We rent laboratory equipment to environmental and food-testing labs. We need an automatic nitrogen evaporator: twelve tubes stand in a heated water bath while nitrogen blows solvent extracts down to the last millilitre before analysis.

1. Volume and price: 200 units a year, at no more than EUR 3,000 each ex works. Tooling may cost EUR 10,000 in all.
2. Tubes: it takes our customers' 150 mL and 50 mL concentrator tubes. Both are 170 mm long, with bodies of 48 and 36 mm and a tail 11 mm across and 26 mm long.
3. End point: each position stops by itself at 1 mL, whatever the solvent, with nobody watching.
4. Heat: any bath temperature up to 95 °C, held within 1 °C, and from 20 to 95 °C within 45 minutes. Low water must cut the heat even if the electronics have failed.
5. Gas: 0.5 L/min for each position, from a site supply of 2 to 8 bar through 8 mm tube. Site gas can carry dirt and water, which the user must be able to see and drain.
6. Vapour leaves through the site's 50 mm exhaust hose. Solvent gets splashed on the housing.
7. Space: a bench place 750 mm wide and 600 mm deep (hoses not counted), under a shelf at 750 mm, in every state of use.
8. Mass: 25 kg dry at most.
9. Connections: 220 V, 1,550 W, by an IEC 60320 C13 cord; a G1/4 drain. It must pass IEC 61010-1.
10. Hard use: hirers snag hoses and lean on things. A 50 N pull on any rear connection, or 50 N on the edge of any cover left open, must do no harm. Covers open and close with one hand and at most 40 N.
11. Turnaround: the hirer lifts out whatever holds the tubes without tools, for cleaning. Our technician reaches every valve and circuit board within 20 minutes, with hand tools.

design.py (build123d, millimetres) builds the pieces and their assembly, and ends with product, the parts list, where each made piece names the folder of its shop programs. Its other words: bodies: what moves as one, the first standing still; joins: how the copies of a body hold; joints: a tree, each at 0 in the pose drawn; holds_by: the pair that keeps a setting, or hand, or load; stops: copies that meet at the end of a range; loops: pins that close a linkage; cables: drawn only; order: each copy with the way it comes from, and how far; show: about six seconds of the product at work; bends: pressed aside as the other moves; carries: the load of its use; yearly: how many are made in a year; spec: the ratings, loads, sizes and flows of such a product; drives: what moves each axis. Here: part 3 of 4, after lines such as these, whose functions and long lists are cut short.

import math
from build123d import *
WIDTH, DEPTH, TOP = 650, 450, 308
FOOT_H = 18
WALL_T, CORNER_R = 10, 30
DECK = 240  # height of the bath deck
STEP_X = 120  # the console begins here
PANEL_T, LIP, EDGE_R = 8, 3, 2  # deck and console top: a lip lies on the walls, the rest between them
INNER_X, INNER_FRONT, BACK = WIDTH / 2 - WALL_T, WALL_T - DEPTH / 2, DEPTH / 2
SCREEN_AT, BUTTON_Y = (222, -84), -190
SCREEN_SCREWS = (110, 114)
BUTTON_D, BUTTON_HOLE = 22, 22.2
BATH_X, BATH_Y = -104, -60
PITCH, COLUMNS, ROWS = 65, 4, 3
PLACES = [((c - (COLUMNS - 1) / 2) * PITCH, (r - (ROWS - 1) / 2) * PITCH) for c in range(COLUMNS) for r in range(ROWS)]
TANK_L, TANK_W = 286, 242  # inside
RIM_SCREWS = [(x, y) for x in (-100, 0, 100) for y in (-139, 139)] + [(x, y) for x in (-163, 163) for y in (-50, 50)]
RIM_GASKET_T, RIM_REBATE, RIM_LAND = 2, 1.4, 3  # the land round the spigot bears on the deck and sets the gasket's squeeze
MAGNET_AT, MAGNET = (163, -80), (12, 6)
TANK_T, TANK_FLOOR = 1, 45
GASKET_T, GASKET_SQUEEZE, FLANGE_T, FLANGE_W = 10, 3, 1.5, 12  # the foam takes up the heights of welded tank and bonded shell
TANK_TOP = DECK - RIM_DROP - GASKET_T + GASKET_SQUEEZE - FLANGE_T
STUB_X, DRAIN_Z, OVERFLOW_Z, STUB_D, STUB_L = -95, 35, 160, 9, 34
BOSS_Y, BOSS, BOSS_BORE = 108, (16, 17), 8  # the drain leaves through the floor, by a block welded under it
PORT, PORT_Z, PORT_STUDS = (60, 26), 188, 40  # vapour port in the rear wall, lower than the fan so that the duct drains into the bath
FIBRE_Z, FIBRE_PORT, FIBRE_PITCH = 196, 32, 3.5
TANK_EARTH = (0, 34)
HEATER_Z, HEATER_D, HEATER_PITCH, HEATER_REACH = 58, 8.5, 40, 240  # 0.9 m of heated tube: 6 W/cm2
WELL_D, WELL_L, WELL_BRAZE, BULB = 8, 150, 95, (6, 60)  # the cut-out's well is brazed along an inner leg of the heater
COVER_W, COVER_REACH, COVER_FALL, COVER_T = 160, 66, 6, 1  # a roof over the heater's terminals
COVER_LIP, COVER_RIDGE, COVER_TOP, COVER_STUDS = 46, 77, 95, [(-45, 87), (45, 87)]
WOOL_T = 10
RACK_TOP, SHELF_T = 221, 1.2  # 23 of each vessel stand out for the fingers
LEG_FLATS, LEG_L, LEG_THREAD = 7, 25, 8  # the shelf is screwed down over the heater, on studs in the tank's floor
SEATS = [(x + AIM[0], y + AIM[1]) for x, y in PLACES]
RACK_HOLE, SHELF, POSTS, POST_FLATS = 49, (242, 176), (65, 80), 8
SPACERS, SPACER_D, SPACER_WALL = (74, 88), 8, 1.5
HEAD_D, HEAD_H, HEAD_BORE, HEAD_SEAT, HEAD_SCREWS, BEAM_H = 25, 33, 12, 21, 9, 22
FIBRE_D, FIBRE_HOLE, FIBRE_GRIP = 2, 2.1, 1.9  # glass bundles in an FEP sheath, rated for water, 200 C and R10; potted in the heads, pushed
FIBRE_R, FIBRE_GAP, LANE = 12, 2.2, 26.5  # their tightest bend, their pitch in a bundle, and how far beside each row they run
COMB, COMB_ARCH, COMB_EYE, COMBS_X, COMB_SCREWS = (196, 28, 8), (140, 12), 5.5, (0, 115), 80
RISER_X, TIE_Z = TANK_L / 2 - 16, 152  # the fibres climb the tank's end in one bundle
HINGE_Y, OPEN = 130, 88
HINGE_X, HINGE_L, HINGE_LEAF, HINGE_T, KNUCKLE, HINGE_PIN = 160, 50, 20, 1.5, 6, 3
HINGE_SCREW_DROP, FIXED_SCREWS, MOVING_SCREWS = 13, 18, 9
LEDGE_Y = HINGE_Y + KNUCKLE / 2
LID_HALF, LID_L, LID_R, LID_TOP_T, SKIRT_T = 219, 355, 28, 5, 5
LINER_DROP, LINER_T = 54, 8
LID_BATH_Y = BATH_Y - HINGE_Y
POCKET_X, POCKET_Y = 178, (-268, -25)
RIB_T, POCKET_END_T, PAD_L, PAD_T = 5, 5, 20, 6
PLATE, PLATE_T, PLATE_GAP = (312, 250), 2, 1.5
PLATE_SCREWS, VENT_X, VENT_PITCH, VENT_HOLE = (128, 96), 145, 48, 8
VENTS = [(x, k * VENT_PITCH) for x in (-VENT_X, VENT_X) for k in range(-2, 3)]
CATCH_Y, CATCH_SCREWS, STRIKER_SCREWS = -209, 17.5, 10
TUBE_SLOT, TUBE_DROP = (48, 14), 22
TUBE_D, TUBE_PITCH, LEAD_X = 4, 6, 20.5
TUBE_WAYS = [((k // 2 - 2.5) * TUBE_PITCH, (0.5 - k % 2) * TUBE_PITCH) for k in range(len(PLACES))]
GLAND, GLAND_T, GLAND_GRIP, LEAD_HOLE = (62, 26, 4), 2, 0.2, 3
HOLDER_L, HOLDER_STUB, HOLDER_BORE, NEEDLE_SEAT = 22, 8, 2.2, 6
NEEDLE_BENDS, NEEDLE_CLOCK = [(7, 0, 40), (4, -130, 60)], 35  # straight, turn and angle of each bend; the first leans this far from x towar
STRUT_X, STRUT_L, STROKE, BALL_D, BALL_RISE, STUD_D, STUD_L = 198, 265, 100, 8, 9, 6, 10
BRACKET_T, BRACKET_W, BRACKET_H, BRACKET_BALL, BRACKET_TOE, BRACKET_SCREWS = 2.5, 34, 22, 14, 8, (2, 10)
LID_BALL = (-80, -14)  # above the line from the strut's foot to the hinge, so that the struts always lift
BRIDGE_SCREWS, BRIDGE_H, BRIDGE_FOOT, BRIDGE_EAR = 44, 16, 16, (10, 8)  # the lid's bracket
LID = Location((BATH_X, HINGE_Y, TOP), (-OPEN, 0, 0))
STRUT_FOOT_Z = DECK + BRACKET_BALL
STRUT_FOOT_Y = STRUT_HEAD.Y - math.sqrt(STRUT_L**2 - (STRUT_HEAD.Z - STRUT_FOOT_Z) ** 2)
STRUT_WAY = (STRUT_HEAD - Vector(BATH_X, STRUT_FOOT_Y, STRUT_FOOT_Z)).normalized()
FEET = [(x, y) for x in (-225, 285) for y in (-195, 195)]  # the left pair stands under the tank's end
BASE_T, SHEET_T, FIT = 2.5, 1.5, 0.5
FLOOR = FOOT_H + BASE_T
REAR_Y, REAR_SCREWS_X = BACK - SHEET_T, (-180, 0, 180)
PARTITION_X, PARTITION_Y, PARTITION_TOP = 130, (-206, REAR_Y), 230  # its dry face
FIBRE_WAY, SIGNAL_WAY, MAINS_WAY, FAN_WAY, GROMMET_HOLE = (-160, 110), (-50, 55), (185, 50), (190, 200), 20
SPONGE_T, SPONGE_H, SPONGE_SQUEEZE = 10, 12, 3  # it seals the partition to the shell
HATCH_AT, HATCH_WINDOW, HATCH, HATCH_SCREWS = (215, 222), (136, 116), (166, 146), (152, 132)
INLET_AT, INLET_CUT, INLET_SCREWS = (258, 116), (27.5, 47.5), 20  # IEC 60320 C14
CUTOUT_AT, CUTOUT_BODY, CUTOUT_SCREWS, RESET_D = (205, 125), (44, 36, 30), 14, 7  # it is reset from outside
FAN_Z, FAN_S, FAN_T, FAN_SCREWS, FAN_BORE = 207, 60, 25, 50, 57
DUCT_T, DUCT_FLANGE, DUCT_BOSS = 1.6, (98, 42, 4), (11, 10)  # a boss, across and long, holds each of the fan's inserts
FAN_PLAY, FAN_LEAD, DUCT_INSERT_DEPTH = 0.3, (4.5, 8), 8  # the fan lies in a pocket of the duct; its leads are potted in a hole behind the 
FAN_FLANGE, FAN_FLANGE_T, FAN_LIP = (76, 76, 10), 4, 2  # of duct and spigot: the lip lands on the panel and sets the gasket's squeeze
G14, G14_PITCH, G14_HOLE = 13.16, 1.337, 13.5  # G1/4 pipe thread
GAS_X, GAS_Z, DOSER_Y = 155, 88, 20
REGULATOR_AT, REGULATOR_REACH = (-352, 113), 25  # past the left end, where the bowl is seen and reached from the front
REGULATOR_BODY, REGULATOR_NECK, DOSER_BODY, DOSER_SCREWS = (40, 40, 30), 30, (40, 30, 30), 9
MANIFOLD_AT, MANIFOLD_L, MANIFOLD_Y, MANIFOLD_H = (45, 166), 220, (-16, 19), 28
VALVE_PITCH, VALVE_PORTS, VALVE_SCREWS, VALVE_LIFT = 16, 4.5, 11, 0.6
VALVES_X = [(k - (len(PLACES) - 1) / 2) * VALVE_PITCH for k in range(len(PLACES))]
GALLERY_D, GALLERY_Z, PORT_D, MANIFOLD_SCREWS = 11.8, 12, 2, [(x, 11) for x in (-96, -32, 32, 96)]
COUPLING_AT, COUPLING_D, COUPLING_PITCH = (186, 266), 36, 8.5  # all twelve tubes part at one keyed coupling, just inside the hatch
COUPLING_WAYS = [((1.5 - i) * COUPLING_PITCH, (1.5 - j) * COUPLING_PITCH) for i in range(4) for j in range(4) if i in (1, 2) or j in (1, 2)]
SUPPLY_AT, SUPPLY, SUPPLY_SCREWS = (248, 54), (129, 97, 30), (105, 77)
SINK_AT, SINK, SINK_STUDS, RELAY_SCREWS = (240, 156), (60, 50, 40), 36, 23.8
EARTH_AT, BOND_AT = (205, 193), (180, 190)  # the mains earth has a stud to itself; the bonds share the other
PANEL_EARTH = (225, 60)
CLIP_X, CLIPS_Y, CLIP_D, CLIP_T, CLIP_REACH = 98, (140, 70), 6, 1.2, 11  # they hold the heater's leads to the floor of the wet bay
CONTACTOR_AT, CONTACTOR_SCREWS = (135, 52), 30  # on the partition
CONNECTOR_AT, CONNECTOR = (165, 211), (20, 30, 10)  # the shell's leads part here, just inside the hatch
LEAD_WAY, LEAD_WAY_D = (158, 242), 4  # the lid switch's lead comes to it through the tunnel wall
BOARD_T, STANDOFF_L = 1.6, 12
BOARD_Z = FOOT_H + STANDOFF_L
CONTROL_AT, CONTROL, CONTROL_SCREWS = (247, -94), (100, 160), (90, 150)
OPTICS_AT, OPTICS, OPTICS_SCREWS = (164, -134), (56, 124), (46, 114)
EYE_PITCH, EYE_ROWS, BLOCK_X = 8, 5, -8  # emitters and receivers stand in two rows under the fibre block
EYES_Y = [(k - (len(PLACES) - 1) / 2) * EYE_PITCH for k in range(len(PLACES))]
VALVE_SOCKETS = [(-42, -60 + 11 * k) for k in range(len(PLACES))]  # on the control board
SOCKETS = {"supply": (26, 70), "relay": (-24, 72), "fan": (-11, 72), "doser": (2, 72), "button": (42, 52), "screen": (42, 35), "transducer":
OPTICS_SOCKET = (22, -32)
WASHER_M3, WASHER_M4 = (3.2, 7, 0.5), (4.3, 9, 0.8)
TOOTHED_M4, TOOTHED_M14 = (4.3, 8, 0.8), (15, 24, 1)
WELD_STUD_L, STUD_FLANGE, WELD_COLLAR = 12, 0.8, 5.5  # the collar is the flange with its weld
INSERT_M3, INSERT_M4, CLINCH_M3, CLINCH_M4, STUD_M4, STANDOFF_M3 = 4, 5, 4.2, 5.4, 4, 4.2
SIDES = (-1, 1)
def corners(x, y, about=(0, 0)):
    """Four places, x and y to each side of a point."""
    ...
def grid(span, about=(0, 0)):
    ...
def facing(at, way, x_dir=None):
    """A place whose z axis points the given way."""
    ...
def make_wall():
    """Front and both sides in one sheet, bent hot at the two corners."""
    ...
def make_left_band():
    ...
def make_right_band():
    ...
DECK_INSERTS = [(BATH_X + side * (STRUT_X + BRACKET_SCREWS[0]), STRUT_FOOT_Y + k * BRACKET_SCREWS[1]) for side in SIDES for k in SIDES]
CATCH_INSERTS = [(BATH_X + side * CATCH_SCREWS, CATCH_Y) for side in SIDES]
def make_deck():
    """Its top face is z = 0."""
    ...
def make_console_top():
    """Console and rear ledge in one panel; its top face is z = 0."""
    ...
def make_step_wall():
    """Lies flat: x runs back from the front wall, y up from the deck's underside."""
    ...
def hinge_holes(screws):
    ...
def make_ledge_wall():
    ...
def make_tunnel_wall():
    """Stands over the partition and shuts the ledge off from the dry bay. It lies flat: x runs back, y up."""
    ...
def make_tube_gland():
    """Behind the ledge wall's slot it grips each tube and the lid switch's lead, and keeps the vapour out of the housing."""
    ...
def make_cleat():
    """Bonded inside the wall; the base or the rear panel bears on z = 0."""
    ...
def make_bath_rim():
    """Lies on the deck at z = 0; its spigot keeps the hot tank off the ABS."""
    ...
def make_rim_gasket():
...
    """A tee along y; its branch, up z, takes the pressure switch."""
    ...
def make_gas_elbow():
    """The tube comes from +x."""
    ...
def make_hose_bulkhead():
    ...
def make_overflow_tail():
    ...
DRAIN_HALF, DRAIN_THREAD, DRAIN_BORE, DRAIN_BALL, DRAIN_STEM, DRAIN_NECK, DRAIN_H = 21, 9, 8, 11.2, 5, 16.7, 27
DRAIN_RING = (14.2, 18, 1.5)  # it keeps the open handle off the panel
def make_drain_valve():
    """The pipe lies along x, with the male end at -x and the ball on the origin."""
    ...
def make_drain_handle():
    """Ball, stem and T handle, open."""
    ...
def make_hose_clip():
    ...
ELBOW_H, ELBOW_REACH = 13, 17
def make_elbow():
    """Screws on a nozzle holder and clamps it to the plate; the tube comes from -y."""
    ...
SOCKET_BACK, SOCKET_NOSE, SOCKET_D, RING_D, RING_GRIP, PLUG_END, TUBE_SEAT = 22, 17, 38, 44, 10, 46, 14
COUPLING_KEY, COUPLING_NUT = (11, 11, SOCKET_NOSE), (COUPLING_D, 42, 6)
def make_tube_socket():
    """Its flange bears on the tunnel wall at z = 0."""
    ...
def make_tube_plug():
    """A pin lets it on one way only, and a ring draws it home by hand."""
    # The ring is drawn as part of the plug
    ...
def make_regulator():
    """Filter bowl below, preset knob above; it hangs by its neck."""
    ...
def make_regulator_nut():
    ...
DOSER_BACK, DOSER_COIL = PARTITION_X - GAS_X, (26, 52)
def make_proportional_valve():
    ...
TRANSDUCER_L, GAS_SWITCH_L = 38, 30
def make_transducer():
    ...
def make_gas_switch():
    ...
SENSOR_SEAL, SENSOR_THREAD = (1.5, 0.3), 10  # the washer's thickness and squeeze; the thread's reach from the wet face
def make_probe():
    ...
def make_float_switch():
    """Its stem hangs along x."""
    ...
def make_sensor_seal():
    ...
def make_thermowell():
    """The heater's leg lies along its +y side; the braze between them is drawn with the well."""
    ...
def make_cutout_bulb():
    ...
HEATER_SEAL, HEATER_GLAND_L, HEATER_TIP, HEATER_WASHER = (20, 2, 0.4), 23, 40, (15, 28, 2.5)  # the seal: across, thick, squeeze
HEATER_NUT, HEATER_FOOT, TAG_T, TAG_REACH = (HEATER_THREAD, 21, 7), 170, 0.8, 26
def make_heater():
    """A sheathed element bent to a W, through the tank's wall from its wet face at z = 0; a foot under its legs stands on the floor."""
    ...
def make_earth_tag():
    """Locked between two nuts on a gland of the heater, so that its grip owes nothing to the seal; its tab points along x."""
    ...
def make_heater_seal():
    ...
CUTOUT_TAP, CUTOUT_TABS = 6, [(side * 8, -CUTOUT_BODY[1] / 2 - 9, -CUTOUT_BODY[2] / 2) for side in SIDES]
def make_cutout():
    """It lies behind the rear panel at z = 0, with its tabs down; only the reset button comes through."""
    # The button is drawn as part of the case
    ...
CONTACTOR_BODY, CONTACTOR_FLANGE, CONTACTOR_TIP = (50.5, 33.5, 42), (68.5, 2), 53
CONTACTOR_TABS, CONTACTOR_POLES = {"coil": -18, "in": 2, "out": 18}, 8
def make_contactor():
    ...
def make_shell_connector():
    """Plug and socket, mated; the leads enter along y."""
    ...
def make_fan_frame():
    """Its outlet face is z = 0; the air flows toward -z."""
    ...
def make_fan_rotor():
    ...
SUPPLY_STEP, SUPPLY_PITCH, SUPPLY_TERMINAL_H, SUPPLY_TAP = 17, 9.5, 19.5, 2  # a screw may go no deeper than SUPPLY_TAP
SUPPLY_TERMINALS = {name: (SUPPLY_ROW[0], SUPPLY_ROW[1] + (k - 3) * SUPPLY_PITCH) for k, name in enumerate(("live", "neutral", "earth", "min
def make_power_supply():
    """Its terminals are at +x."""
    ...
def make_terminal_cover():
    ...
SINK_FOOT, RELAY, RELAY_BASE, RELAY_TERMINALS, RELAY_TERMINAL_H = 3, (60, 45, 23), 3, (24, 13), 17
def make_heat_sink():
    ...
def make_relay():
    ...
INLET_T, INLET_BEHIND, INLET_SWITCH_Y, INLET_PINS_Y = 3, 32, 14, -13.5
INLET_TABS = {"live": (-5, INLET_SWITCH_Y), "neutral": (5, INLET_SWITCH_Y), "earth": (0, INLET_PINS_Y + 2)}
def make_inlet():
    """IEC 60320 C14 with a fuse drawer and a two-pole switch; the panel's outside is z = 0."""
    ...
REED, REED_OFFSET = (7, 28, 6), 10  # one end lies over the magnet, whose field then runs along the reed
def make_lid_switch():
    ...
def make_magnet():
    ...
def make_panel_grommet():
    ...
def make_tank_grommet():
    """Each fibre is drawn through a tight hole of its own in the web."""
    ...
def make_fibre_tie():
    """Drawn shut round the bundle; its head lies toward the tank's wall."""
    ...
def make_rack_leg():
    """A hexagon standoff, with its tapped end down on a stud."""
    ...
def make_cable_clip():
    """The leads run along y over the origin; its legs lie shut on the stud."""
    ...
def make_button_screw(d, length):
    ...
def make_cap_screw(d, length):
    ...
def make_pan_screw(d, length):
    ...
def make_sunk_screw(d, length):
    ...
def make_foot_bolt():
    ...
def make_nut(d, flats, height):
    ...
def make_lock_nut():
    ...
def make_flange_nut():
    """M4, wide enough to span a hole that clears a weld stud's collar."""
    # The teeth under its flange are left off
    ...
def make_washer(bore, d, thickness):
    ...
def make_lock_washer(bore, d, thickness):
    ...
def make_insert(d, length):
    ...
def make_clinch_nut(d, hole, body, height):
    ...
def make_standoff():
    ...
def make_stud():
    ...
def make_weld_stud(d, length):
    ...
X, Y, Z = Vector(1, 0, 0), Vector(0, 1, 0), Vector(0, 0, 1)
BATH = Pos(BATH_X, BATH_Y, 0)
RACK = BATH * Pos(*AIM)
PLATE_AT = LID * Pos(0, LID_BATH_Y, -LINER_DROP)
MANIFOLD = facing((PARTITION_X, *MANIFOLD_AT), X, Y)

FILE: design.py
REGULATOR, DOSER = facing((REGULATOR_AT[0], BACK + REGULATOR_REACH, REGULATOR_AT[1]), Z, Y), Pos(GAS_X, DOSER_Y, GAS_Z)
TEE, ELBOW = Pos(GAS_X, REAR_Y - TEE_HALF, GAS_Z), facing((GAS_X, BACK, GAS_Z), Y, -X)
INLET = facing((INLET_AT[0], BACK, INLET_AT[1]), Y, -X)
FAN = facing((BATH_X, REAR_Y - FAN_LIP, FAN_Z), -Y, X)
DRAIN = facing((WATER_PORTS[0][0], BACK + DRAIN_RING[2] + DRAIN_HALF - DRAIN_THREAD, DRAIN_Z), Z, Y)
SUPPLY_PLACE = facing((*SUPPLY_AT, FLOOR), Z, Y)
CUTOUT = facing((CUTOUT_AT[0], REAR_Y, CUTOUT_AT[1]), Y, -X)
CONTACTOR, SHELL_PLUG, COUPLING = [facing((PARTITION_X, *place), X, Y) for place in (CONTACTOR_AT, CONNECTOR_AT, COUPLING_AT)]
SENSOR_END = BATH_X + TANK_L / 2
SENSORS = [facing((SENSOR_END, BATH_Y + y, z), X, -Z) for y, z in SENSOR_PLACES]
HEATER, BULB_AT = facing((SENSOR_END, BATH_Y, HEATER_Z), X, Y), SENSORS[2] * Pos(0, 0, 2 - WELL_L)
HEATER_ENDS = [HEATER * Pos(x, 0) for x in HEATER_GLANDS]
HEATER_NUT_TOP = TANK_T + HEATER_WASHER[2] + HEATER_NUT[2]
HEATER_TAG = HEATER_ENDS[1] * Pos(0, 0, HEATER_NUT_TOP) * Rot(0, 0, -135)
HEATER_LOCKS = [place * Pos(0, 0, HEATER_NUT_TOP + tag) for place, tag in zip(HEATER_ENDS, (0, TAG_T))]
COVER_SEATS = [facing((SENSOR_END + TANK_T, BATH_Y + y, z), X, Y) for y, z in COVER_STUDS]
STUBS = [facing((BATH_X + STUB_X, BATH_Y + y, z), Y) for y, z in ((BOSS_Y + BOSS[0] / 2, DRAIN_Z), (TANK_SIDE, OVERFLOW_Z))]
TANK_EARTH_AT = Vector(SENSOR_END + TANK_T, BATH_Y + TANK_EARTH[0], TANK_EARTH[1])
EARTHS = [Pos(*EARTH_AT, FLOOR), facing(TANK_EARTH_AT + STUD_FLANGE * X, X), facing((PANEL_EARTH[0], REAR_Y, PANEL_EARTH[1]), -Y), Pos(*BOND_AT, FLOOR)]
STRUTS = [facing((BATH_X + side * STRUT_X, STRUT_FOOT_Y, STRUT_FOOT_Z), side * X, STRUT_WAY) for side in SIDES]
DECK_BRACKETS = [Pos(BATH_X + side * STRUT_X, STRUT_FOOT_Y, DECK) * Rot(0, 0, 90 - 90 * side) for side in SIDES]
LID_BRACKETS = [LID * facing((side * STRUT_X, LID_BALL[0], -LID_TOP_T - PAD_T), -Z, side * X) for side in SIDES]
STUD_NUTS = [place * facing((HEEL, 0, ball), -X, Y) for places, ball in ((DECK_BRACKETS, BRACKET_BALL), (LID_BRACKETS, BRIDGE_BALL)) for place in places]
DECK_HOLES, BRIDGE_HOLES = [[place * Pos(BRACKET_SCREWS[0], k * y) for place in places for k in SIDES] for places, y in ((DECK_BRACKETS, BRACKET_SCREWS[1]), (LID_BRACKETS, BRIDGE_SCREWS))]
CATCH = Pos(BATH_X, CATCH_Y, DECK)
STRIKER = LID * facing((0, CATCH_Y - HINGE_Y, -LINER_DROP), -Z, X)
REED_AT = Vector(MAGNET_AT[0], LID_BATH_Y + MAGNET_AT[1] + REED_OFFSET, LINER_T - LINER_DROP)
FLOOR_CLEATS = [facing((x, y, FLOOR), -Z, Y if y == CLEAT_Y else X) for x, y in BASE_SCREWS]
REAR_CLEATS = [facing((x, REAR_Y, z), Y, X) for x, z in REAR_SCREWS]
GAS_PORTS = [REGULATOR * facing((0, side * REGULATOR_BODY[1] / 2, 0), side * Y, X) for side in (1, -1)] + [DOSER * facing((0, side * DOSER_BODY[1] / 2, 0), side * Y, X) for side in (1, -1)]
GALLERY_ENDS = [MANIFOLD * facing((side * MANIFOLD_L / 2, -VALVE_PORTS, GALLERY_Z), side * X, Y) for side in SIDES]
VALVES = [MANIFOLD * Pos(x, 0, MANIFOLD_H) for x in VALVES_X]
OUTLETS = [MANIFOLD * facing((x, MANIFOLD_Y[1], GALLERY_Z), Y, Z) for x in VALVES_X]
GAS_SWITCH, TEE_OUTLET = TEE * Pos(0, 0, TEE_HALF), TEE * facing((0, -TEE_HALF, 0), -Y, X)
BOARD_TOP = BOARD_Z + BOARD_T
BLOCK_AT = Pos(OPTICS_AT[0] + BLOCK_X, OPTICS_AT[1], BOARD_TOP)
LID_UP, LID_FRONT = (LID * Pos(Z)).position - LID.position, (LID * Pos(-Y)).position - LID.position


def at(place, x=0, y=0, z=0):
    """A point of a placed piece, in the product."""
    return (place * Pos(x, y, z)).position


# ======== Tubes, fibres and leads
# Plugs, ring terminals and insulated push-on receptacles are left out: each lead ends where its terminal sits


def on_frame(point, way):
    return ["frame", list(Vector(point)), list(Vector(way).normalized())]


def on_lid(point, way):
    return ["lid", list(at(LID, *point)), list((at(LID, *way) - LID.position).normalized())]


def laid(radius, *points):
    """Stations along straight runs on the frame, with the corners bent to a radius."""
    points = [Vector(p) for p in points]
    ways = [(b - a).normalized() for a, b in zip(points, points[1:])]
    stations = [on_frame(points[0], ways[0])]
    for corner, before, after in zip(points[1:], ways, ways[1:]):
        setback = radius * math.tan(math.radians(before.get_angle(after)) / 2)
        stations += [on_frame(corner - before * setback, before), on_frame(corner + after * setback, after)]
    return stations + [on_frame(points[-1], ways[-1])]


def cable(d, colour, stations):
    return {"d": d, "finish": colour + " plastic", "through": stations}


def wire(d, colour, *points):
    return cable(d, colour, laid(3.4 * d, *points))


def twin(stations):
    """The two leads of a coil, switch or sensor, side by side."""
    return [cable(1.4, colour, [[body, [c + side * 0.55 for c in point], way] for body, point, way in stations]) for side, colour in zip(SIDES, ("red", "black"))]


def socket(name):
    return Vector(CONTROL_AT[0] + SOCKETS[name][0], CONTROL_AT[1] + SOCKETS[name][1], BOARD_TOP)


def down_to(end, z):
    """The last two points of a lead that drops from height z."""
    return (end.X, end.Y, z), end


def feed_tube(k):
    """From valve k up and back to its way in the coupling's plug, with a bow that lets the plug come off."""
    start, end = at(OUTLETS[k], z=SMALL_FITTING), at(COUPLING, *COUPLING_WAYS[k], PLUG_END)
    bow = 30 + COUPLING_WAYS[k][0]
    turn = end + (bow, -bow, 0)
    along = [on_frame((turn.X, start.Y + 70, turn.Z), Y)] * (start.Y + 80 < turn.Y)
    return cable(TUBE_D, "#1f6fd0", [on_frame(at(OUTLETS[k], z=4), Z), on_frame(start, Z), *along, on_frame(turn, Y), on_frame(end, -X), on_frame(end - TUBE_SEAT * X, -X)])


def gas_tube(k):
    """From way k of the coupling's socket along the ledge, through the gland and across the hinge. It comes back to its nozzle in a loop, which rolls 15 forward as the lid shuts."""
    gap, loop, (x, y) = TUBE_D + 0.4, 15, PLACES[k]
    start, across, drop = at(COUPLING, *COUPLING_WAYS[k], -SOCKET_BACK), TUBE_WAYS[k][0], TUBE_WAYS[k][1] - TUBE_DROP
    ledge_y = BACK - 53 + (len(PLACES) // 2 - 1 - k // 2) * gap
    stations = [on_frame(start + TUBE_SEAT * X, -X), on_frame(start, -X)]
    stations += [on_frame((BATH_X + across + 25, ledge_y, TOP + drop), -X), on_frame((BATH_X + across, ledge_y - 25, TOP + drop), -Y), on_frame((BATH_X + across, LEDGE_Y, TOP + drop), -Y)]
    stations += [on_lid((across, -KNUCKLE / 2, drop), -Y), on_lid((across, LID_INSIDE_Y - 2, drop), -Y)]
    mouth, height, side = LID_BATH_Y + y - ELBOW_REACH, PLATE_T + ELBOW_H - LINER_DROP, math.copysign(1, x)
    beside, over = x - 2 * side * loop, height + (ROWS - 1 - k % ROWS) * gap  # over the tubes of the rows behind it
    stations += [on_lid((beside, LID_BATH_Y + PITCH + 25, over), -Y), on_lid((beside, mouth - 3, over), -Y), on_lid((x - side * loop, mouth - 3 - loop, (over + height) / 2), side * X)]
    return cable(TUBE_D, "#1f6fd0", stations + [on_lid((x, mouth - 3, height), Y), on_lid((x, mouth + 12, height), Y)])


def fibre(k, side):
    """From one side of head k along a lane through the combs, up the tank's end in the tied bundle, and through the grommet to its eye."""
    gap, (x, y), column, row = FIBRE_GAP, SEATS[k], k // ROWS, 2 * (k % ROWS) + (side + 1) // 2
    inner, upper, beam = *divmod(column, 2), HEAD_Z + BEAM_H  # its place in the lane, two by two
    lane, level = y + side * (LANE + (0.5 - inner) * gap), beam - (1 - upper) * gap
    i, j = 1.5 - 2 * upper - inner, row - 2.5  # its place in the bundle, four by six
    riser, hole_y, hole_z = RISER_X + i * gap, j * FIBRE_PITCH, FIBRE_Z - i * FIBRE_PITCH
    on_shelf = [(x, y + side * (HEAD_BORE / 2 + 0.5), beam), (x, lane, beam)] + [(x + 30, lane, level)] * (not upper) + [(riser, lane, level)]
    rising = [(riser, j * gap, TIE_Z - 12), (riser, j * gap, TIE_Z + 12), (riser, hole_y, hole_z)]
    drop, way_y, way_z = SENSOR_END + 28 - i * gap, FIBRE_WAY[0] + j * gap, FIBRE_WAY[1] - i * gap
    drip = [(drop, BATH_Y + hole_y, hole_z), (drop, BATH_Y + hole_y, way_z - 18), (drop + 25, way_y, way_z), (PARTITION_X + 16, way_y, way_z)]
    eye = at(BLOCK_AT, side * EYE_ROWS, EYES_Y[(k % ROWS) * COLUMNS + column], 1.5)
    return cable(FIBRE_D, "black", laid(FIBRE_R, *[at(BATH, *point) for point in on_shelf + rising], *drip, *down_to(eye, eye.Z + 26)))


def valve_leads(k):
    start, end = at(VALVES[k], z=VALVE_H), Vector(CONTROL_AT[0] + VALVE_SOCKETS[k][0], CONTROL_AT[1] + VALVE_SOCKETS[k][1], BOARD_TOP)
    return twin([on_frame(start, X), on_frame(start + (12, 0, -12), -Z), on_frame(end + 25 * Z, -Z), on_frame(end, -Z)])


def inlet_tab(name):
    return at(INLET, *INLET_TABS[name], -INLET_BEHIND)


def supply_terminal(name):
    return at(SUPPLY_PLACE, *SUPPLY_TERMINALS[name], SUPPLY_TERMINAL_H)


def relay_terminal(i, j):
    return Vector(SINK_AT[0] + i * RELAY_TERMINALS[0], SINK_AT[1] + j * RELAY_TERMINALS[1], FLOOR + SINK[2] + RELAY_TERMINAL_H)


def under_cover(name, z):
    """The last three points of a lead that drops from height z and slips under the supply's terminal cover."""
    end = supply_terminal(name) + Z
    return (end.X, end.Y + 15, z), end + 15 * Y, end


def from_inlet(name, stations):
    return [on_frame(inlet_tab(name), -Y), *stations]

def contactor_tab(name, pole):
    return at(CONTACTOR, CONTACTOR_TABS[name], pole * CONTACTOR_POLES, CONTACTOR_TIP)


def to_heater(end, dy):
    """Through the partition's rear grommet, down to the floor of the wet bay, through the clips, and up to one end of the heater."""
    x, y, z, tab = CLIP_X - dy, MAINS_WAY[0] + dy, FLOOR + CLIP_T + CLIP_D / 2, at(HEATER_ENDS[end], z=HEATER_TIP)
    return (x, y, MAINS_WAY[1]), (x, CLIPS_Y[0] + 18, z), (x, tab.Y + 35, z), (x, tab.Y, tab.Z), tab


def plug_lead(dy, *points):
    """A lead from the shell to the top of its connector, and the one from there to the control board; the last point is its socket."""
    top, bottom = [at(SHELL_PLUG, dy, side * CONNECTOR[1] / 2, CONNECTOR[2] / 2) for side in (1, -1)]
    return [*points[:-1], (top.X, top.Y, LEAD_WAY[1]), top], [bottom, bottom - 15 * Z, bottom + (80, 0, -15), *down_to(points[-1], 120)]


def console_leads(d, colour, start, dy, end):
    high = LEAD_WAY[1]
    return [wire(d, colour, *run) for run in plug_lead(dy, start, (start.X, start.Y, high), (SCREEN_AT[0], CONNECTOR_AT[0] + dy, high), end)]


def sensor_leads(place, dy, name):
    start, y, z = at(place, z=SENSOR_THREAD), SIGNAL_WAY[0] + dy, SIGNAL_WAY[1]
    return twin(laid(8, start, (112 + dy, start.Y, start.Z), (112 + dy, y, z), (190, y, z), *down_to(socket(name), z + 10)))


def harness():
    earth, bond, (cut_in, cut_out) = Vector(*EARTH_AT, FLOOR + 4), Vector(*BOND_AT, FLOOR + 4), [at(CUTOUT, *tab) for tab in CUTOUT_TABS]
    tag, tank_stud = at(HEATER_TAG, TAG_REACH, 0, TAG_T / 2), TANK_EARTH_AT + WELD_STUD_L * X
    fed, switched, live, neutral = relay_terminal(1, 1), relay_terminal(1, -1), inlet_tab("live"), inlet_tab("neutral")
    (live_in, neutral_in), (live_out, neutral_out) = [[contactor_tab(name, pole) for pole in (1, -1)] for name in ("in", "out")]
    reed, fan, gauge_end, switch_end = REED_AT + (0, REED[1] / 2, REED[2] / 2), at(FAN, FAN_S / 2, 0, FAN_LEAD[1]), at(GALLERY_ENDS[1], z=TRANSDUCER_L), at(GAS_SWITCH, z=GAS_SWITCH_L)
    coil, ribbon = at(DOSER, DOSER_COIL[0] / 2, 0, 36), Vector(OPTICS_AT[0] + OPTICS_SOCKET[0], OPTICS_AT[1] + OPTICS_SOCKET[1], BOARD_TOP)
    filtered, elbow, dosed, gallery = at(GAS_PORTS[1], z=5), at(ELBOW, 5, 0, GAS_ELBOW[0]), at(GAS_PORTS[3], z=LARGE_FITTING), at(GALLERY_ENDS[0], z=LARGE_FITTING)
    ledge, button = Vector(BATH_X + LEAD_X, LEDGE_Y, TOP - TUBE_DROP), Vector(SCREEN_AT[0], BUTTON_Y, TOP - BUTTON_BEHIND - BUTTON_TAB_L)
    bellows, bulb = at(CUTOUT, CUTOUT_BODY[0] / 2, 8, -8), at(BULB_AT, z=BULB[1])
    from_lid, lid_to_board = plug_lead(LEAD_WAY[0] - CONNECTOR_AT[0], ledge, (ledge.X, LEAD_WAY[0], ledge.Z), (ledge.X, *LEAD_WAY), socket("lid switch"))
    fan_run = [fan, fan + 25 * X, Vector(60, *FAN_WAY), Vector(socket("fan").X, *FAN_WAY), Vector(socket("fan").X, 60, 120), *map(Vector, down_to(socket("fan"), 80))]
    return [
        cable(8, "#1f6fd0", [on_frame(filtered, X), on_frame(filtered + 28 * X, X), on_frame(elbow - 20 * X, X), on_frame(elbow, X)]),
        wire(8, "#1f6fd0", at(TEE_OUTLET, z=5), at(GAS_PORTS[2], z=5)),
        wire(8, "#1f6fd0", dosed + 16 * Y, (dosed.X, gallery.Y - 32, dosed.Z), gallery - 32 * Y, gallery + 16 * Y),
        {"d": 1.5, "finish": "copper", "through": laid(8, bellows, bellows - 10 * X, (bellows.X - 10, FAN_WAY[0] - 3, FAN_WAY[1] - 3), (120, FAN_WAY[0] - 3, FAN_WAY[1] - 3), (120, 150, 38), (120, bulb.Y, 38), (85, bulb.Y, 38), (70, bulb.Y, bulb.Z), bulb)},
        wire(2.8, "brown", live, live - 14 * Y, (cut_in.X + 30, cut_in.Y - 14, cut_in.Z - 14), cut_in - 14 * Z, cut_in),
        cable(2.2, "brown", from_inlet("live", laid(7.5, *under_cover("live", 95)))),
        cable(2.2, "blue", from_inlet("neutral", laid(7.5, *under_cover("neutral", 95)))),
        wire(2.8, "brown", cut_out, cut_out - 18 * Z, live_in + (18, 0, 21), live_in + 18 * X, live_in),
        wire(2.8, "brown", live_out, live_out + 11 * X, live_out + (11, 0, 44), *down_to(fed, live_out.Z + 44)),
        wire(2.8, "brown", switched, (switched.X, switched.Y, 112), (PARTITION_X + 46, MAINS_WAY[0] + 1.5, 112), (PARTITION_X + 46, MAINS_WAY[0] + 1.5, MAINS_WAY[1]), *to_heater(0, 1.5)),
        wire(2.8, "blue", neutral, neutral - 12 * Y, neutral_in + (23, -8, 76), neutral_in + 23 * X, neutral_in),
        wire(2.8, "blue", neutral_out, neutral_out + 12 * X, (neutral_out.X + 12, MAINS_WAY[0] - 1.5, MAINS_WAY[1]), *to_heater(1, -1.5)),
        wire(2.8, "green", inlet_tab("earth"), inlet_tab("earth") - 14 * Y, (earth.X + 25, earth.Y - 6, 90), (earth.X + 25, earth.Y, earth.Z), earth + 2 * X),
        wire(2.2, "green", bond + 2 * X, bond + 14 * X, (bond.X + 14, bond.Y - 4, 96), *under_cover("earth", 96)),
        cable(2.8, "green", [on_frame(bond + 2 * Y, Y + 2 * Z), on_frame(at(EARTHS[2], z=12 - SHEET_T), Y)]),
        wire(2.8, "green", bond - 2 * X, bond - 14 * X, (bond.X - 30, MAINS_WAY[0], MAINS_WAY[1] - 4), (CLIP_X + 8, MAINS_WAY[0], MAINS_WAY[1] - 4), (CLIP_X + 8, 150, tank_stud.Z), (CLIP_X + 8, tank_stud.Y, tank_stud.Z), tank_stud),
        wire(2.8, "green", tag, tag + (0, -7, -7), (tank_stud.X + 16, tank_stud.Y + 14, tank_stud.Z), tank_stud + 2 * Y),
        *[wire(2, colour, *under_cover(name, 64)[::-1], *down_to(socket("supply") + dx * X, 64)) for name, colour, dx in (("plus", "red", -2.5), ("minus", "black", 2.5))],
        *[wire(1.5, colour, relay_terminal(-1, j), relay_terminal(-1, j) + (16 + 2 * j) * Z, *down_to(socket("relay") + 1.25 * j * X, 93 + 2 * j)) for j, colour in ((-1, "red"), (1, "black"))],
        *[wire(1.5, colour, contactor_tab("coil", j), contactor_tab("coil", j) + (9 - 2 * j) * X, (contactor_tab("coil", j).X + 9 - 2 * j, 100, 74 + j), *down_to(socket("contactor") + 1.25 * j * Y, 74 + j)) for j, colour in ((-1, "red"), (1, "black"))],
        *twin(laid(8, *fan_run)),
        cable(1.4, "yellow", laid(8, *[point + (0, -1, 1) for point in fan_run[:-1]], fan_run[-1] - Y)),
        *twin(laid(8, coil, (socket("doser").X, coil.Y, coil.Z), *down_to(socket("doser"), 80))),
        *twin(laid(8, switch_end, switch_end + 9 * Z, switch_end + (70, -40, 9), *down_to(socket("gas switch"), 90))),
        *sensor_leads(SENSORS[0], -2, "probe"),
        *sensor_leads(SENSORS[1], 2, "float"),
        *[lead for colour, k in (("red", -1), ("orange", 0), ("black", 1)) for lead in console_leads(1.4, colour, button + 5.5 * k * Y, 6 + 2 * k, socket("button") + 2.5 * k * Y)],
        *console_leads(4, "grey", Vector(socket("screen").X, socket("screen").Y, TOP - 26), -1, socket("screen")),
        *twin([on_lid(reed, Y), on_lid((reed.X, -110, reed.Z), Y), on_lid((100, -50, -TUBE_DROP), -X), on_lid((LEAD_X, LID_INSIDE_Y - 2, -TUBE_DROP), Y), on_lid((LEAD_X, -KNUCKLE / 2, -TUBE_DROP), Y)] + laid(6, *from_lid)),
        *twin(laid(8, *lid_to_board)),
        wire(4, "grey", gauge_end, gauge_end + 20 * Y, (220, gauge_end.Y + 20, gauge_end.Z), (280, 60, gauge_end.Z), *down_to(socket("transducer"), 110)),
        wire(4, "grey", ribbon, ribbon + 32 * Z, *down_to(socket("optics"), BOARD_TOP + 32)),
    ]


if __name__ == "__main__":
    m4x8, m3x4, m3x6, m3x8, sunk_m3x8 = make_button_screw(4, 8), make_pan_screw(3, 4), make_pan_screw(3, 6), make_pan_screw(3, 8), make_sunk_screw(3, 8)
    m3_washer, m4_washer, m14_washer, m14_nut, lock_nut = make_washer(*WASHER_M3), make_washer(*WASHER_M4), make_washer(*HEATER_WASHER), make_nut(*HEATER_NUT), make_lock_nut()
    m4x6, m4x40, m4x50, m3x16, tapping, short_tapping = make_button_screw(4, 6), make_cap_screw(4, 40), make_cap_screw(4, 50), make_cap_screw(3, 16), make_pan_screw(2.9, 16), make_pan_screw(2.9, 9.5)
    m4_nut, m10_nut, m4_insert, m3_insert = make_nut(4, 7, 3.2), make_nut(10, 16, 5), make_insert(4, 6), make_insert(3, 4)
    m4_clinch, m3_clinch, stud, weld_stud, standoff = make_clinch_nut(4, CLINCH_M4, 7.9, 2), make_clinch_nut(3, CLINCH_M3, 6.3, 1.5), make_stud(), make_weld_stud(4, WELD_STUD_L), make_standoff()
    cleat, foot, foot_pad, foot_bolt, screen_clamp = make_cleat(), make_foot(), make_foot_pad(), make_foot_bolt(), make_screen_clamp()
    stub, hose, clip, hose_bulkhead, sensor_seal = make_hose_stub(), make_hose(), make_hose_clip(), make_hose_bulkhead(), make_sensor_seal()
    post, leg, spacer, head, adapter, large_vessel, small_vessel = make_rack_post(), make_rack_leg(), make_rack_spacer(), make_sensor_head(), make_adapter(), make_large_vessel(), make_small_vessel()
    valve, plunger, outlet_fitting, gas_fitting, panel_grommet = make_valve(), make_plunger(), make_outlet_fitting(), make_gas_fitting(), make_panel_grommet()
    rib, pocket_end, pad, holder, needle, elbow, vent = make_lid_rib(), make_pocket_end(), make_strut_pad(), make_nozzle_holder(), make_needle(), make_elbow(), make_vent_grommet()
    bracket, bridge, ball_stud, strut_tube, strut_rod = make_strut_bracket(), make_lid_bracket(), make_ball_stud(), make_strut_tube(), make_strut_rod()
    fixed_leaf, moving_leaf, lock_washer, cable_clip, heater_seal = make_hinge_fixed_leaf(), make_hinge_moving_leaf(), make_lock_washer(*TOOTHED_M4), make_cable_clip(), make_heater_seal()
    m14_lock_washer, short_weld_stud, flange_nut, comb, fan_gasket = make_lock_washer(*TOOTHED_M14), make_weld_stud(4, LEG_THREAD), make_flange_nut(), make_fibre_comb(), make_fan_gasket()
    rear_wall, wet_face = BATH_Y + TANK_SIDE, PARTITION_X - SHEET_T
    assembly = Compound(children=[
        Pos(0, 0, FOOT_H) * make_base_plate(),  # Base plate-1
        *[Pos(x, y, FOOT_H) * stud for x, y in BASE_STUDS],  # Base stud
        *[Pos(x, y, FOOT_H) * standoff for x, y in BOARD_POSTS],  # Standoff
        *[Pos(x, y, FOOT_H) * foot for x, y in FEET],  # Foot
        *[Pos(x, y, 0) * foot_pad for x, y in FEET],  # Foot pad
        *[Pos(x, y, FLOOR) * foot_bolt for x, y in FEET],  # Foot bolt
        *[place * lock_washer for place in EARTHS],  # Earth washer
        *[place * Pos(0, 0, TOOTHED_M4[2]) * m4_nut for place in EARTHS],  # Earth nut
        SUPPLY_PLACE * make_power_supply(),  # Power supply-1
        SUPPLY_PLACE * make_terminal_cover(),  # Terminal cover-1
        *[facing((x, y, FOOT_H), -Z) * m3x4 for x, y in SUPPLY_FEET],  # Supply screw
        *[facing((CLIP_X, y, FLOOR), Z, -X) * cable_clip for y in CLIPS_Y],  # Cable clip
        *[Pos(x, y, FLOOR + 2 * CLIP_T) * m4_washer for x, y in CLIP_FEET],  # Clip washer
        *[Pos(x, y, FLOOR + 2 * CLIP_T + WASHER_M4[2]) * m4_nut for x, y in CLIP_FEET],  # Clip nut
        Pos(*SINK_AT, FLOOR) * make_heat_sink(),  # Heat sink-1
        *[Pos(x, y, FLOOR + SINK_FOOT) * m4_nut for x, y in SINK_FEET],  # Sink nut
        Pos(*SINK_AT, FLOOR + SINK[2]) * make_relay(),  # Heater relay-1
        *[Pos(SINK_AT[0] + side * RELAY_SCREWS, SINK_AT[1], FLOOR + SINK[2] + RELAY_BASE) * m4x8 for side in SIDES],  # Relay screw
        Pos(*CONTROL_AT, BOARD_Z) * make_control_board(),  # Control board-1
        Pos(*OPTICS_AT, BOARD_Z) * make_optics_board(),  # Optics board-1
        BLOCK_AT * make_fibre_block(),  # Fibre block-1
        *[BLOCK_AT * facing((x, y, -BOARD_T), -Z) * m3x8 for x, y in BLOCK_HOLES],  # Block screw
        *[Pos(x, y, BOARD_TOP) * m3x6 for x, y in BOARD_POSTS],  # Board screw
        BATH * make_tank_trough(),  # Tank trough-1
        BATH * Rot(0, 0, 180) * Pos(TANK_L / 2, 0, 0) * make_tank_end(),  # Tank end-1
        BATH * Pos(TANK_L / 2, 0, 0) * make_tank_sensor_end(),  # Tank sensor end-1
        BATH * Pos(0, 0, TANK_TOP) * make_tank_flange(),  # Tank flange-1
        BATH * Pos(STUB_X, BOSS_Y, TANK_BOTTOM) * make_drain_boss(),  # Drain boss-1
        *[place * stub for place in STUBS],  # Hose stub
        *[facing((BATH_X + side * PORT_STUDS, rear_wall, PORT_Z), Y) * weld_stud for side in SIDES],  # Duct stud
        facing(TANK_EARTH_AT, X) * weld_stud,  # Tank earth stud-1
        *[place * weld_stud for place in COVER_SEATS],  # Cover stud
        *[RACK * Pos(x, y, TANK_FLOOR) * short_weld_stud for x, y in corners(*POSTS)],  # Rack stud
        HEATER * make_heater(),  # Heater-1
        *[place * heater_seal for place in HEATER_ENDS],  # Heater seal
        *[place * Pos(0, 0, TANK_T) * m14_washer for place in HEATER_ENDS],  # Heater washer
        *[place * Pos(0, 0, TANK_T + HEATER_WASHER[2]) * m14_nut for place in HEATER_ENDS],  # Heater nut
        *[place * m14_lock_washer for place in HEATER_LOCKS],  # Heater lock washer
        HEATER_TAG * make_earth_tag(),  # Heater earth tag-1
        *[place * Pos(0, 0, TOOTHED_M14[2]) * m14_nut for place in HEATER_LOCKS],  # Heater lock nut
        BATH * Pos(TANK_L / 2 + TANK_T, 0, 0) * make_heater_cover(),  # Heater cover-1
        *[place * Pos(0, 0, COVER_T) * flange_nut for place in COVER_SEATS],  # Cover nut
        SENSORS[0] * make_probe(),  # Temperature probe-1
        SENSORS[1] * make_float_switch(),  # Float switch-1
        SENSORS[2] * make_thermowell(),  # Thermowell-1
        BULB_AT * make_cutout_bulb(),  # Cut-out bulb-1
        *[place * sensor_seal for place in SENSORS],  # Sensor seal
        *[place * Pos(0, 0, TANK_T) * m10_nut for place in SENSORS],  # Sensor nut
        facing((SENSOR_END + TANK_T, BATH_Y, FIBRE_Z), X, Y) * make_tank_grommet(),  # Tank grommet-1
        BATH * facing((0, -TANK_SIDE, 0), -Y, X) * make_front_insulation(),  # Front insulation-1
        BATH * facing((0, TANK_SIDE + WOOL_T, 0), -Y, X) * make_rear_insulation(),  # Rear insulation-1
        BATH * facing((-TANK_L / 2 - TANK_T, 0, 0), -X, -Y) * make_end_insulation(),  # End insulation-1
        BATH * facing((TANK_L / 2 + TANK_T, 0, 0), X, Y) * make_sensor_end_insulation(),  # Sensor end insulation-1
        BATH * Pos(0, 0, WOOL_LOW) * make_floor_insulation(),  # Floor insulation-1
        BATH * Pos(0, 0, TANK_TOP + FLANGE_T) * make_tank_gasket(),  # Tank gasket-1
        facing((BATH_X, rear_wall, PORT_Z), Y, -X) * make_duct_gasket(),  # Duct gasket-1
        facing((BATH_X, DUCT_Y, PORT_Z), Y, -X) * make_duct(),  # Duct-1
        *[FAN * facing((x, y, FAN_T), -Z) * m4_insert for x, y in FAN_HOLES],  # Duct insert
        *[facing((BATH_X + side * PORT_STUDS, DUCT_Y + DUCT_FLANGE[2], PORT_Z), Y, Z) * m4_nut for side in SIDES],  # Duct nut
        *[Pos(x, y, FLOOR + TANK_T) * m4_nut for x, y in TANK_FEET],  # Tank nut
        *[facing((x, HOSE_Y, z), Y) * hose for x, z in WATER_PORTS],  # Hose
        *[facing((x, HOSE_Y + along, z), Y, Z) * clip for along in (10, HOSE_L - 8) for x, z in WATER_PORTS],  # Hose clip
        Pos(0, 0, 0) * make_partition(),  # Partition-1
        *[facing((x, REAR_Y - SHEET_T, z), -Y) * m4_clinch for x, z in PARTITION_SCREWS],  # Partition clinch nut
        *[facing((wet_face, y, z), -X) * m4_clinch for y, z in CONTACTOR_NUTS],  # Contactor clinch nut
        *[facing((PARTITION_X, y, z), X) * panel_grommet for y, z in WAYS],  # Partition grommet
        *[Pos(x, y, FLOOR + SHEET_T) * m4_nut for x, y in PARTITION_FEET],  # Partition nut
        facing((wet_face - SPONGE_T, PARTITION_Y[0] + SHEET_T, SPONGE_TOP - SPONGE_H), X, Y) * make_top_seal(),  # Partition top seal-1
        facing((wet_face - SHEET_T, PARTITION_Y[0], 0), -X, -Y) * make_front_seal(),  # Partition front seal-1
        CONTACTOR * make_contactor(),  # Contactor-1
        *[facing((PARTITION_X + CONTACTOR_FLANGE[1], y, z), X) * m4x8 for y, z in CONTACTOR_NUTS],  # Contactor screw
        SHELL_PLUG * make_shell_connector(),  # Shell connector-1
        facing((REGULATOR_AT[0], BACK, REGULATOR_SEAT), Z, Y) * make_regulator_bracket(),  # Regulator bracket-1
        *[facing((x, BACK + SHEET_T, z), Y) * m4x8 for x, z in SHELF_NUTS],  # Regulator bracket screw
        REGULATOR * make_regulator(),  # Filter regulator-1
        REGULATOR * Pos(0, 0, REGULATOR_BODY[2] / 2 + SHEET_T) * Rot(0, 0, 22.5) * make_regulator_nut(),  # Regulator nut-1
        GAS_SWITCH * make_gas_switch(),  # Gas pressure switch-1
        DOSER * make_proportional_valve(),  # Proportional valve-1
        *[place * gas_fitting for place in (*GAS_PORTS, GALLERY_ENDS[0], TEE_OUTLET)],  # Gas fitting
        MANIFOLD * make_manifold(),  # Manifold-1
        GALLERY_ENDS[1] * make_transducer(),  # Pressure transducer-1
        *[place * valve for place in VALVES],  # Channel valve
        *[place * plunger for place in VALVES],  # Valve plunger
        *[place * Pos(0, side * VALVE_SCREWS, VALVE_BASE) * m3x16 for place in VALVES for side in SIDES],  # Valve screw
        *[place * outlet_fitting for place in OUTLETS],  # Outlet fitting
        *[facing((wet_face, y, z), -X) * m4x8 for y, z in GAS_SCREWS],  # Gas train screw
        Pos(0, 0, 0) * make_rear_panel(),  # Rear panel-1
        *[Pos(x, y, FLOOR + SHEET_T) * m4_clinch for x, y in SILL_SCREWS],  # Sill clinch nut
        *[facing((x, REAR_Y, z), -Y) * m4_clinch for x, z in grid(HATCH_SCREWS, HATCH_AT)],  # Hatch clinch nut
        *[facing((x, REAR_Y, z), -Y) * m4_clinch for x, z in SHELF_NUTS],  # Bracket clinch nut
        *[INLET * facing((side * INLET_SCREWS, 0, -SHEET_T), -Z) * m3_clinch for side in SIDES],  # Inlet clinch nut
        EARTHS[2] * Pos(0, 0, -SHEET_T) * stud,  # Panel earth stud-1
        INLET * make_inlet(),  # Mains inlet-1
        *[INLET * Pos(side * INLET_SCREWS, 0, INLET_T) * sunk_m3x8 for side in SIDES],  # Inlet screw
        CUTOUT * make_cutout(),  # Thermal cut-out-1
        *[facing((x, BACK, z), Y) * m4x6 for x, z in CUTOUT_HOLES],  # Cut-out screw
        TEE * make_gas_bulkhead(),  # Gas bulkhead-1
        ELBOW * make_gas_elbow(),  # Gas elbow-1
        *[facing((x, REAR_Y, z), -Y) * hose_bulkhead for x, z in WATER_PORTS],  # Hose bulkhead
        facing((WATER_PORTS[0][0], BACK, DRAIN_Z), Y) * make_washer(*DRAIN_RING),  # Drain ring-1
        DRAIN * make_drain_valve(),  # Drain valve-1
        DRAIN * Rot(0, 0, -90) * make_drain_handle(),  # Drain handle-1
        facing((WATER_PORTS[1][0], BACK, OVERFLOW_Z), Y) * make_overflow_tail(),  # Overflow tail-1
        FAN * make_fan_frame(),  # Fan frame-1
        FAN * make_fan_rotor(),  # Fan rotor-1
        *[facing((BATH_X, y, FAN_Z), way, X) * fan_gasket for y, way in ((REAR_Y, -Y), (BACK, Y))],  # Fan gasket
        facing((BATH_X, BACK + FAN_LIP, FAN_Z), Y, X) * make_spigot(),  # Exhaust spigot-1
        *[facing((BATH_X + x, BACK + FAN_LIP + FAN_FLANGE_T, FAN_Z + z), Y) * m4x40 for x, z in FAN_HOLES],  # Fan screw
        *[facing((x, y, FOOT_H), -Z) * m4x8 for x, y in SILL_SCREWS],  # Sill screw
        *[facing((x, BACK, z), Y) * m4x8 for x, z in PARTITION_SCREWS],  # Partition screw
        facing((HATCH_AT[0], BACK, HATCH_AT[1]), Y, X) * make_hatch(),  # Hatch-1
        *[facing((x, BACK + SHEET_T, z), Y) * m4x8 for x, z in grid(HATCH_SCREWS, HATCH_AT)],  # Hatch screw
        Pos(0, 0, 0) * make_wall(),  # Shell wall-1
        Pos(0, 0, 0) * make_left_band(),  # Left band-1
        Pos(0, 0, 0) * make_right_band(),  # Right band-1
        *[place * cleat for place in FLOOR_CLEATS + REAR_CLEATS],  # Cleat
        *[place * m4_insert for place in FLOOR_CLEATS + REAR_CLEATS],  # Cleat insert
        *[place * Pos(0, 0, BASE_T) * m4x8 for place in FLOOR_CLEATS],  # Base screw
        *[place * Pos(0, 0, SHEET_T) * m4x8 for place in REAR_CLEATS],  # Rear screw
        facing((BATH_X, LEDGE_Y + WALL_T, TOP), -Y, X) * make_ledge_wall(),  # Ledge wall-1
        facing((BATH_X, LEDGE_Y + WALL_T + GLAND_T, TOP - TUBE_DROP), -Y, X) * make_tube_gland(),  # Tube gland-1
        facing((STEP_X, INNER_FRONT, DECK - PANEL_T), X, Y) * make_step_wall(),  # Step wall-1
        facing((STEP_X, 0, 0), X, Y) * make_tunnel_wall(),  # Tunnel wall-1
        COUPLING * make_tube_socket(),  # Tube socket-1
        COUPLING * Pos(0, 0, -WALL_T - COUPLING_NUT[2]) * make_nut(*COUPLING_NUT),  # Socket nut-1
        COUPLING * make_tube_plug(),  # Tube plug-1
        Pos(0, 0, DECK) * make_deck(),  # Deck-1
        Pos(0, 0, TOP) * make_console_top(),  # Console top-1
        *[facing((BATH_X + x, LEDGE_Y, TOP + z), -Y) * m4_insert for x, z in hinge_holes(FIXED_SCREWS)],  # Ledge insert
        *[Pos(x, y, DECK) * m4_insert for x, y in DECK_INSERTS],  # Deck insert

        *[Pos(x, y, DECK) * m3_insert for x, y in CATCH_INSERTS],  # Catch insert
        BATH * Pos(0, 0, DECK) * make_bath_rim(),  # Bath rim-1
        BATH * Pos(0, 0, DECK + RIM_REBATE - RIM_GASKET_T) * make_rim_gasket(),  # Rim gasket-1
        BATH * Pos(*MAGNET_AT, DECK + RIM_REBATE) * make_magnet(),  # Magnet-1
        *[BATH * facing((x, y, DECK - PANEL_T), -Z) * m3_washer for x, y in RIM_SCREWS],  # Rim washer
        *[BATH * facing((x, y, DECK - PANEL_T - WASHER_M3[2]), -Z) * tapping for x, y in RIM_SCREWS],  # Rim screw
        CATCH * make_catch(),  # Catch-1
        *[Pos(x, y, DECK + CATCH_T) * m3x6 for x, y in CATCH_INSERTS],  # Catch screw
        *[place * bracket for place in DECK_BRACKETS],  # Strut bracket
        *[place * bridge for place in LID_BRACKETS],  # Lid bracket
        *[place * Pos(0, 0, BRACKET_T) * m4x8 for place in DECK_HOLES + BRIDGE_HOLES],  # Strut bracket screw
        Pos(*SCREEN_AT, TOP) * make_screen(),  # Touchscreen-1
        Pos(*SCREEN_AT, TOP) * make_screen_glass(),  # Screen glass-1
        *[Pos(*SCREEN_AT, TOP - PANEL_T - SHEET_T) * Rot(0, 0, turn) * Pos(0, SCREEN_SCREWS[1] / 2) * screen_clamp for turn in (0, 180)],  # Screen clamp
        *[facing((x, y, TOP - PANEL_T - SHEET_T), -Z) * m3x6 for x, y in grid(SCREEN_SCREWS, SCREEN_AT)],  # Screen screw
        Pos(SCREEN_AT[0], BUTTON_Y, TOP) * make_button(),  # Button-1
        Pos(SCREEN_AT[0], BUTTON_Y, TOP) * make_button_ring(),  # Button ring-1
        Pos(SCREEN_AT[0], BUTTON_Y, TOP) * make_button_cap(),  # Button cap-1
        facing((SCREEN_AT[0], BUTTON_Y, TOP - PANEL_T), -Z) * make_nut(BUTTON_D, 25, 3),  # Button nut-1
        RACK * Pos(0, 0, SHELF_Z) * make_rack_shelf(),  # Rack shelf-1
        *[RACK * Pos(x, y, HEAD_Z) * head for x, y in PLACES],  # Sensor head
        *[RACK * facing((x, y, SHELF_Z), -Z) * m3x8 for x, y in HEAD_HOLES],  # Head screw
        *[RACK * Pos(x, y, HEAD_Z) * post for x, y in corners(*POSTS)],  # Rack post
        *[RACK * Pos(x, y, SHELF_Z - LEG_L) * leg for x, y in corners(*POSTS)],  # Rack leg
        *[RACK * facing((x - COMB[2] / 2, 0, HEAD_Z), X, Y) * comb for x in COMBS_X],  # Fibre comb
        *[RACK * facing((x, y, SHELF_Z), -Z) * short_tapping for x, y in COMB_HOLES],  # Comb screw
        BATH * Pos(RISER_X, 0, TIE_Z) * make_fibre_tie(),  # Fibre tie-1
        RACK * Pos(0, 0, GUIDE_Z) * make_rack_guide(),  # Rack guide-1
        *[RACK * Pos(x, y, GUIDE_Z + SHELF_T) * spacer for x, y in corners(*SPACERS)],  # Rack spacer
        RACK * Pos(0, 0, RACK_TOP - SHELF_T) * make_rack_top(),  # Rack top-1
        *[RACK * Pos(x, y, RACK_TOP) * m4x50 for x, y in corners(*SPACERS)],  # Rack screw
        *[RACK * facing((x, y, GUIDE_Z), -Z) * m4_nut for x, y in corners(*SPACERS)],  # Rack nut
        *[RACK * Pos(x, y, RACK_TOP) * adapter for x, y in PLACES[:ROWS]],  # Adapter
        *[RACK * Pos(x, y, VESSEL_Z) * small_vessel for x, y in PLACES[:ROWS]],  # Small vessel
        *[RACK * Pos(x, y, VESSEL_Z) * large_vessel for x, y in PLACES[ROWS:]],  # Large vessel
        LID * make_lid_top(),  # Lid top-1
        LID * make_lid_skirt(),  # Lid skirt-1
        LID * facing((0, -KNUCKLE / 2, 0), -Y, X) * make_lid_back(),  # Lid back-1
        *[LID * facing((x, SKIRT_T - LID_L, LINER_T - LINER_DROP), X, Y) * rib for x in (-POCKET_X, POCKET_X - RIB_T)],  # Lid rib
        *[LID * facing((x, y, LINER_T - LINER_DROP), -Y, X) * pocket_end for x in (-POCKET_X - POCKET_W, POCKET_X) for y in (POCKET_Y[0], POCKET_Y[1] + POCKET_END_T)],  # Pocket end
        *[place * facing((-PAD_HOLE[0], 0, 0), -Z, X) * pad for place in BRIDGE_HOLES],  # Strut pad
        *[place * m4_insert for place in BRIDGE_HOLES],  # Pad insert
        LID * Pos(0, 0, -LINER_DROP) * make_lid_liner(),  # Lid liner-1
        LID * Pos(REED_AT) * make_lid_switch(),  # Lid switch-1
        *[PLATE_AT * facing((x, y, PLATE_T), -Z) * m4_insert for x, y in corners(*PLATE_SCREWS)],  # Liner insert
        *[STRIKER * Pos(side * STRIKER_SCREWS, 0) * m3_insert for side in SIDES],  # Striker insert
        *[LID * facing((x, -KNUCKLE / 2, z), Y) * m4_insert for x, z in hinge_holes(MOVING_SCREWS)],  # Lid back insert
        LID * Pos(0, -LID_L, 0) * make_grip_strip(),  # Grip strip-1
        LID * make_rim_seal(),  # Lid seal-1
        STRIKER * make_striker(),  # Striker-1
        *[STRIKER * Pos(side * STRIKER_SCREWS, 0, CATCH_T) * m3x6 for side in SIDES],  # Striker screw
        PLATE_AT * make_nozzle_plate(),  # Nozzle plate-1
        *[PLATE_AT * Pos(x, y) * holder for x, y in PLACES],  # Nozzle holder
        *[PLATE_AT * Pos(x, y, NEEDLE_SEAT - HOLDER_L) * Rot(0, 0, NEEDLE_CLOCK) * needle for x, y in PLACES],  # Needle
        *[PLATE_AT * Pos(x, y, PLATE_T) * elbow for x, y in PLACES],  # Nozzle elbow
        *[PLATE_AT * Pos(x, y, PLATE_T) * vent for x, y in VENTS],  # Vent grommet
        *[PLATE_AT * facing((x, y, 0), -Z) * m4_washer for x, y in corners(*PLATE_SCREWS)],  # Plate washer
        *[PLATE_AT * facing((x, y, -WASHER_M4[2]), -Z) * m4x8 for x, y in corners(*PLATE_SCREWS)],  # Plate screw
        *[Pos(BATH_X + side * HINGE_X, HINGE_Y, TOP) * fixed_leaf for side in SIDES],  # Hinge fixed leaf
        *[LID * Pos(side * HINGE_X, 0) * moving_leaf for side in SIDES],  # Hinge moving leaf
        *[facing((BATH_X + x, LEDGE_Y - HINGE_T, TOP + z), -Y) * m4x8 for x, z in hinge_holes(FIXED_SCREWS)],  # Ledge hinge screw
        *[LID * facing((x, HINGE_T - KNUCKLE / 2, z), Y) * m4x8 for x, z in hinge_holes(MOVING_SCREWS)],  # Lid hinge screw
        *[place * strut_tube for place in STRUTS],  # Strut tube
        *[place * strut_rod for place in STRUTS],  # Strut rod
        *[place * Pos(x, 0, 0) * ball_stud for x in (0, STRUT_L) for place in STRUTS],  # Ball stud
        *[place * lock_nut for place in STUD_NUTS],  # Ball stud nut
    ])


# ======== The product


def copies(name, last, first=1):
    return [f"{name}-{k}" for k in range(first, last + 1)]


def made(name, material, finish, **more):
    return {name: {"folder": name.lower().replace(" ", "_"), "material": material, "finish": finish, **more}}


def standard(size, *names, finish="stainless steel"):
    return {name: {"bought": size, "finish": finish} for name in names}


def unit(name, sold_as, material, finish, grams, *threads, **more):
    return {name: {"bought": sold_as, "material": material, "finish": finish, "grams": grams, **({"threads": list(threads)} if threads else {}), **more}}


def thread(male, d, pitch, start, end):
    """Between two points, or between two heights on the z axis."""
    start, end = [list(p) if isinstance(p, tuple) else [0, 0, p] for p in (start, end)]
    return {"male": male, "d": d, "pitch": pitch, "from": start, "to": end}


def g14_pair(half):
    return [thread(False, G14, G14_PITCH, (0, side * half, 0), (0, side * (half - 9), 0)) for side in SIDES]


def put(names, way=None, travel=30, **more):
    return {"put": [names] if isinstance(names, str) else names, **({"from": list(way), "travel": travel} if way else {}), **more}


def each(names, ways, travel=30):
    return [put(name, way, travel) for name, way in zip(names, ways)]


def group(name, *steps):
    return {"group": name, "steps": list(steps)}


def joined(names, other, how):
    return [[name, other, how] for name in names]


def paired(names, others, how):
    return [[a, b, how] for a, b in zip(names, others)]


N = len(PLACES)
CHANNELS = range(1, N + 1)
WHITE, SATIN, STAINLESS, SHEET = "#ecebe7 paint", "#161618 paint", "stainless steel 304", "aluminium 5052-H32"
STRUT = f"free-stop gas spring 6/15, stroke {STROKE}, length {STRUT_L}, 40 N with 30 N of piston friction, ball sockets with M6 x {STUD_L} studs"
HINGE = "stainless hinge 50 x 40 x 1.5, two M4 screws a leaf"
VALVE = "manifold solenoid valve 2/2, 15 mm, closed at rest, 1.2 mm seat, FKM seals, 24 V 2 W"
FAN_UNIT = "axial fan with brushless motor, 60 x 60 x 25, 24 V 2 W, 38 m3/h, tacho output, closed corners, potted, ball bearings, for 100 C"
SCREEN_UNIT = "7 inch colour touchscreen with serial port, panel mount, 24 V 5 W"
BUTTON = "stainless button switch with a blue light ring, for a 22 mm hole, latching, 24 V 5 A"
BALL_VALVE = "mini ball valve G1/4, male to female, T handle, 15 bar"
SUPPLY_UNIT = "enclosed power supply 24 V 108 W, 4.5 A, 129 x 97 x 30"
CUTOUT_UNIT = "capillary thermal cut-out, manual reset, opens at 130 C within 5 K, 250 V 16 A, bulb 6 x 60, tube 1000"
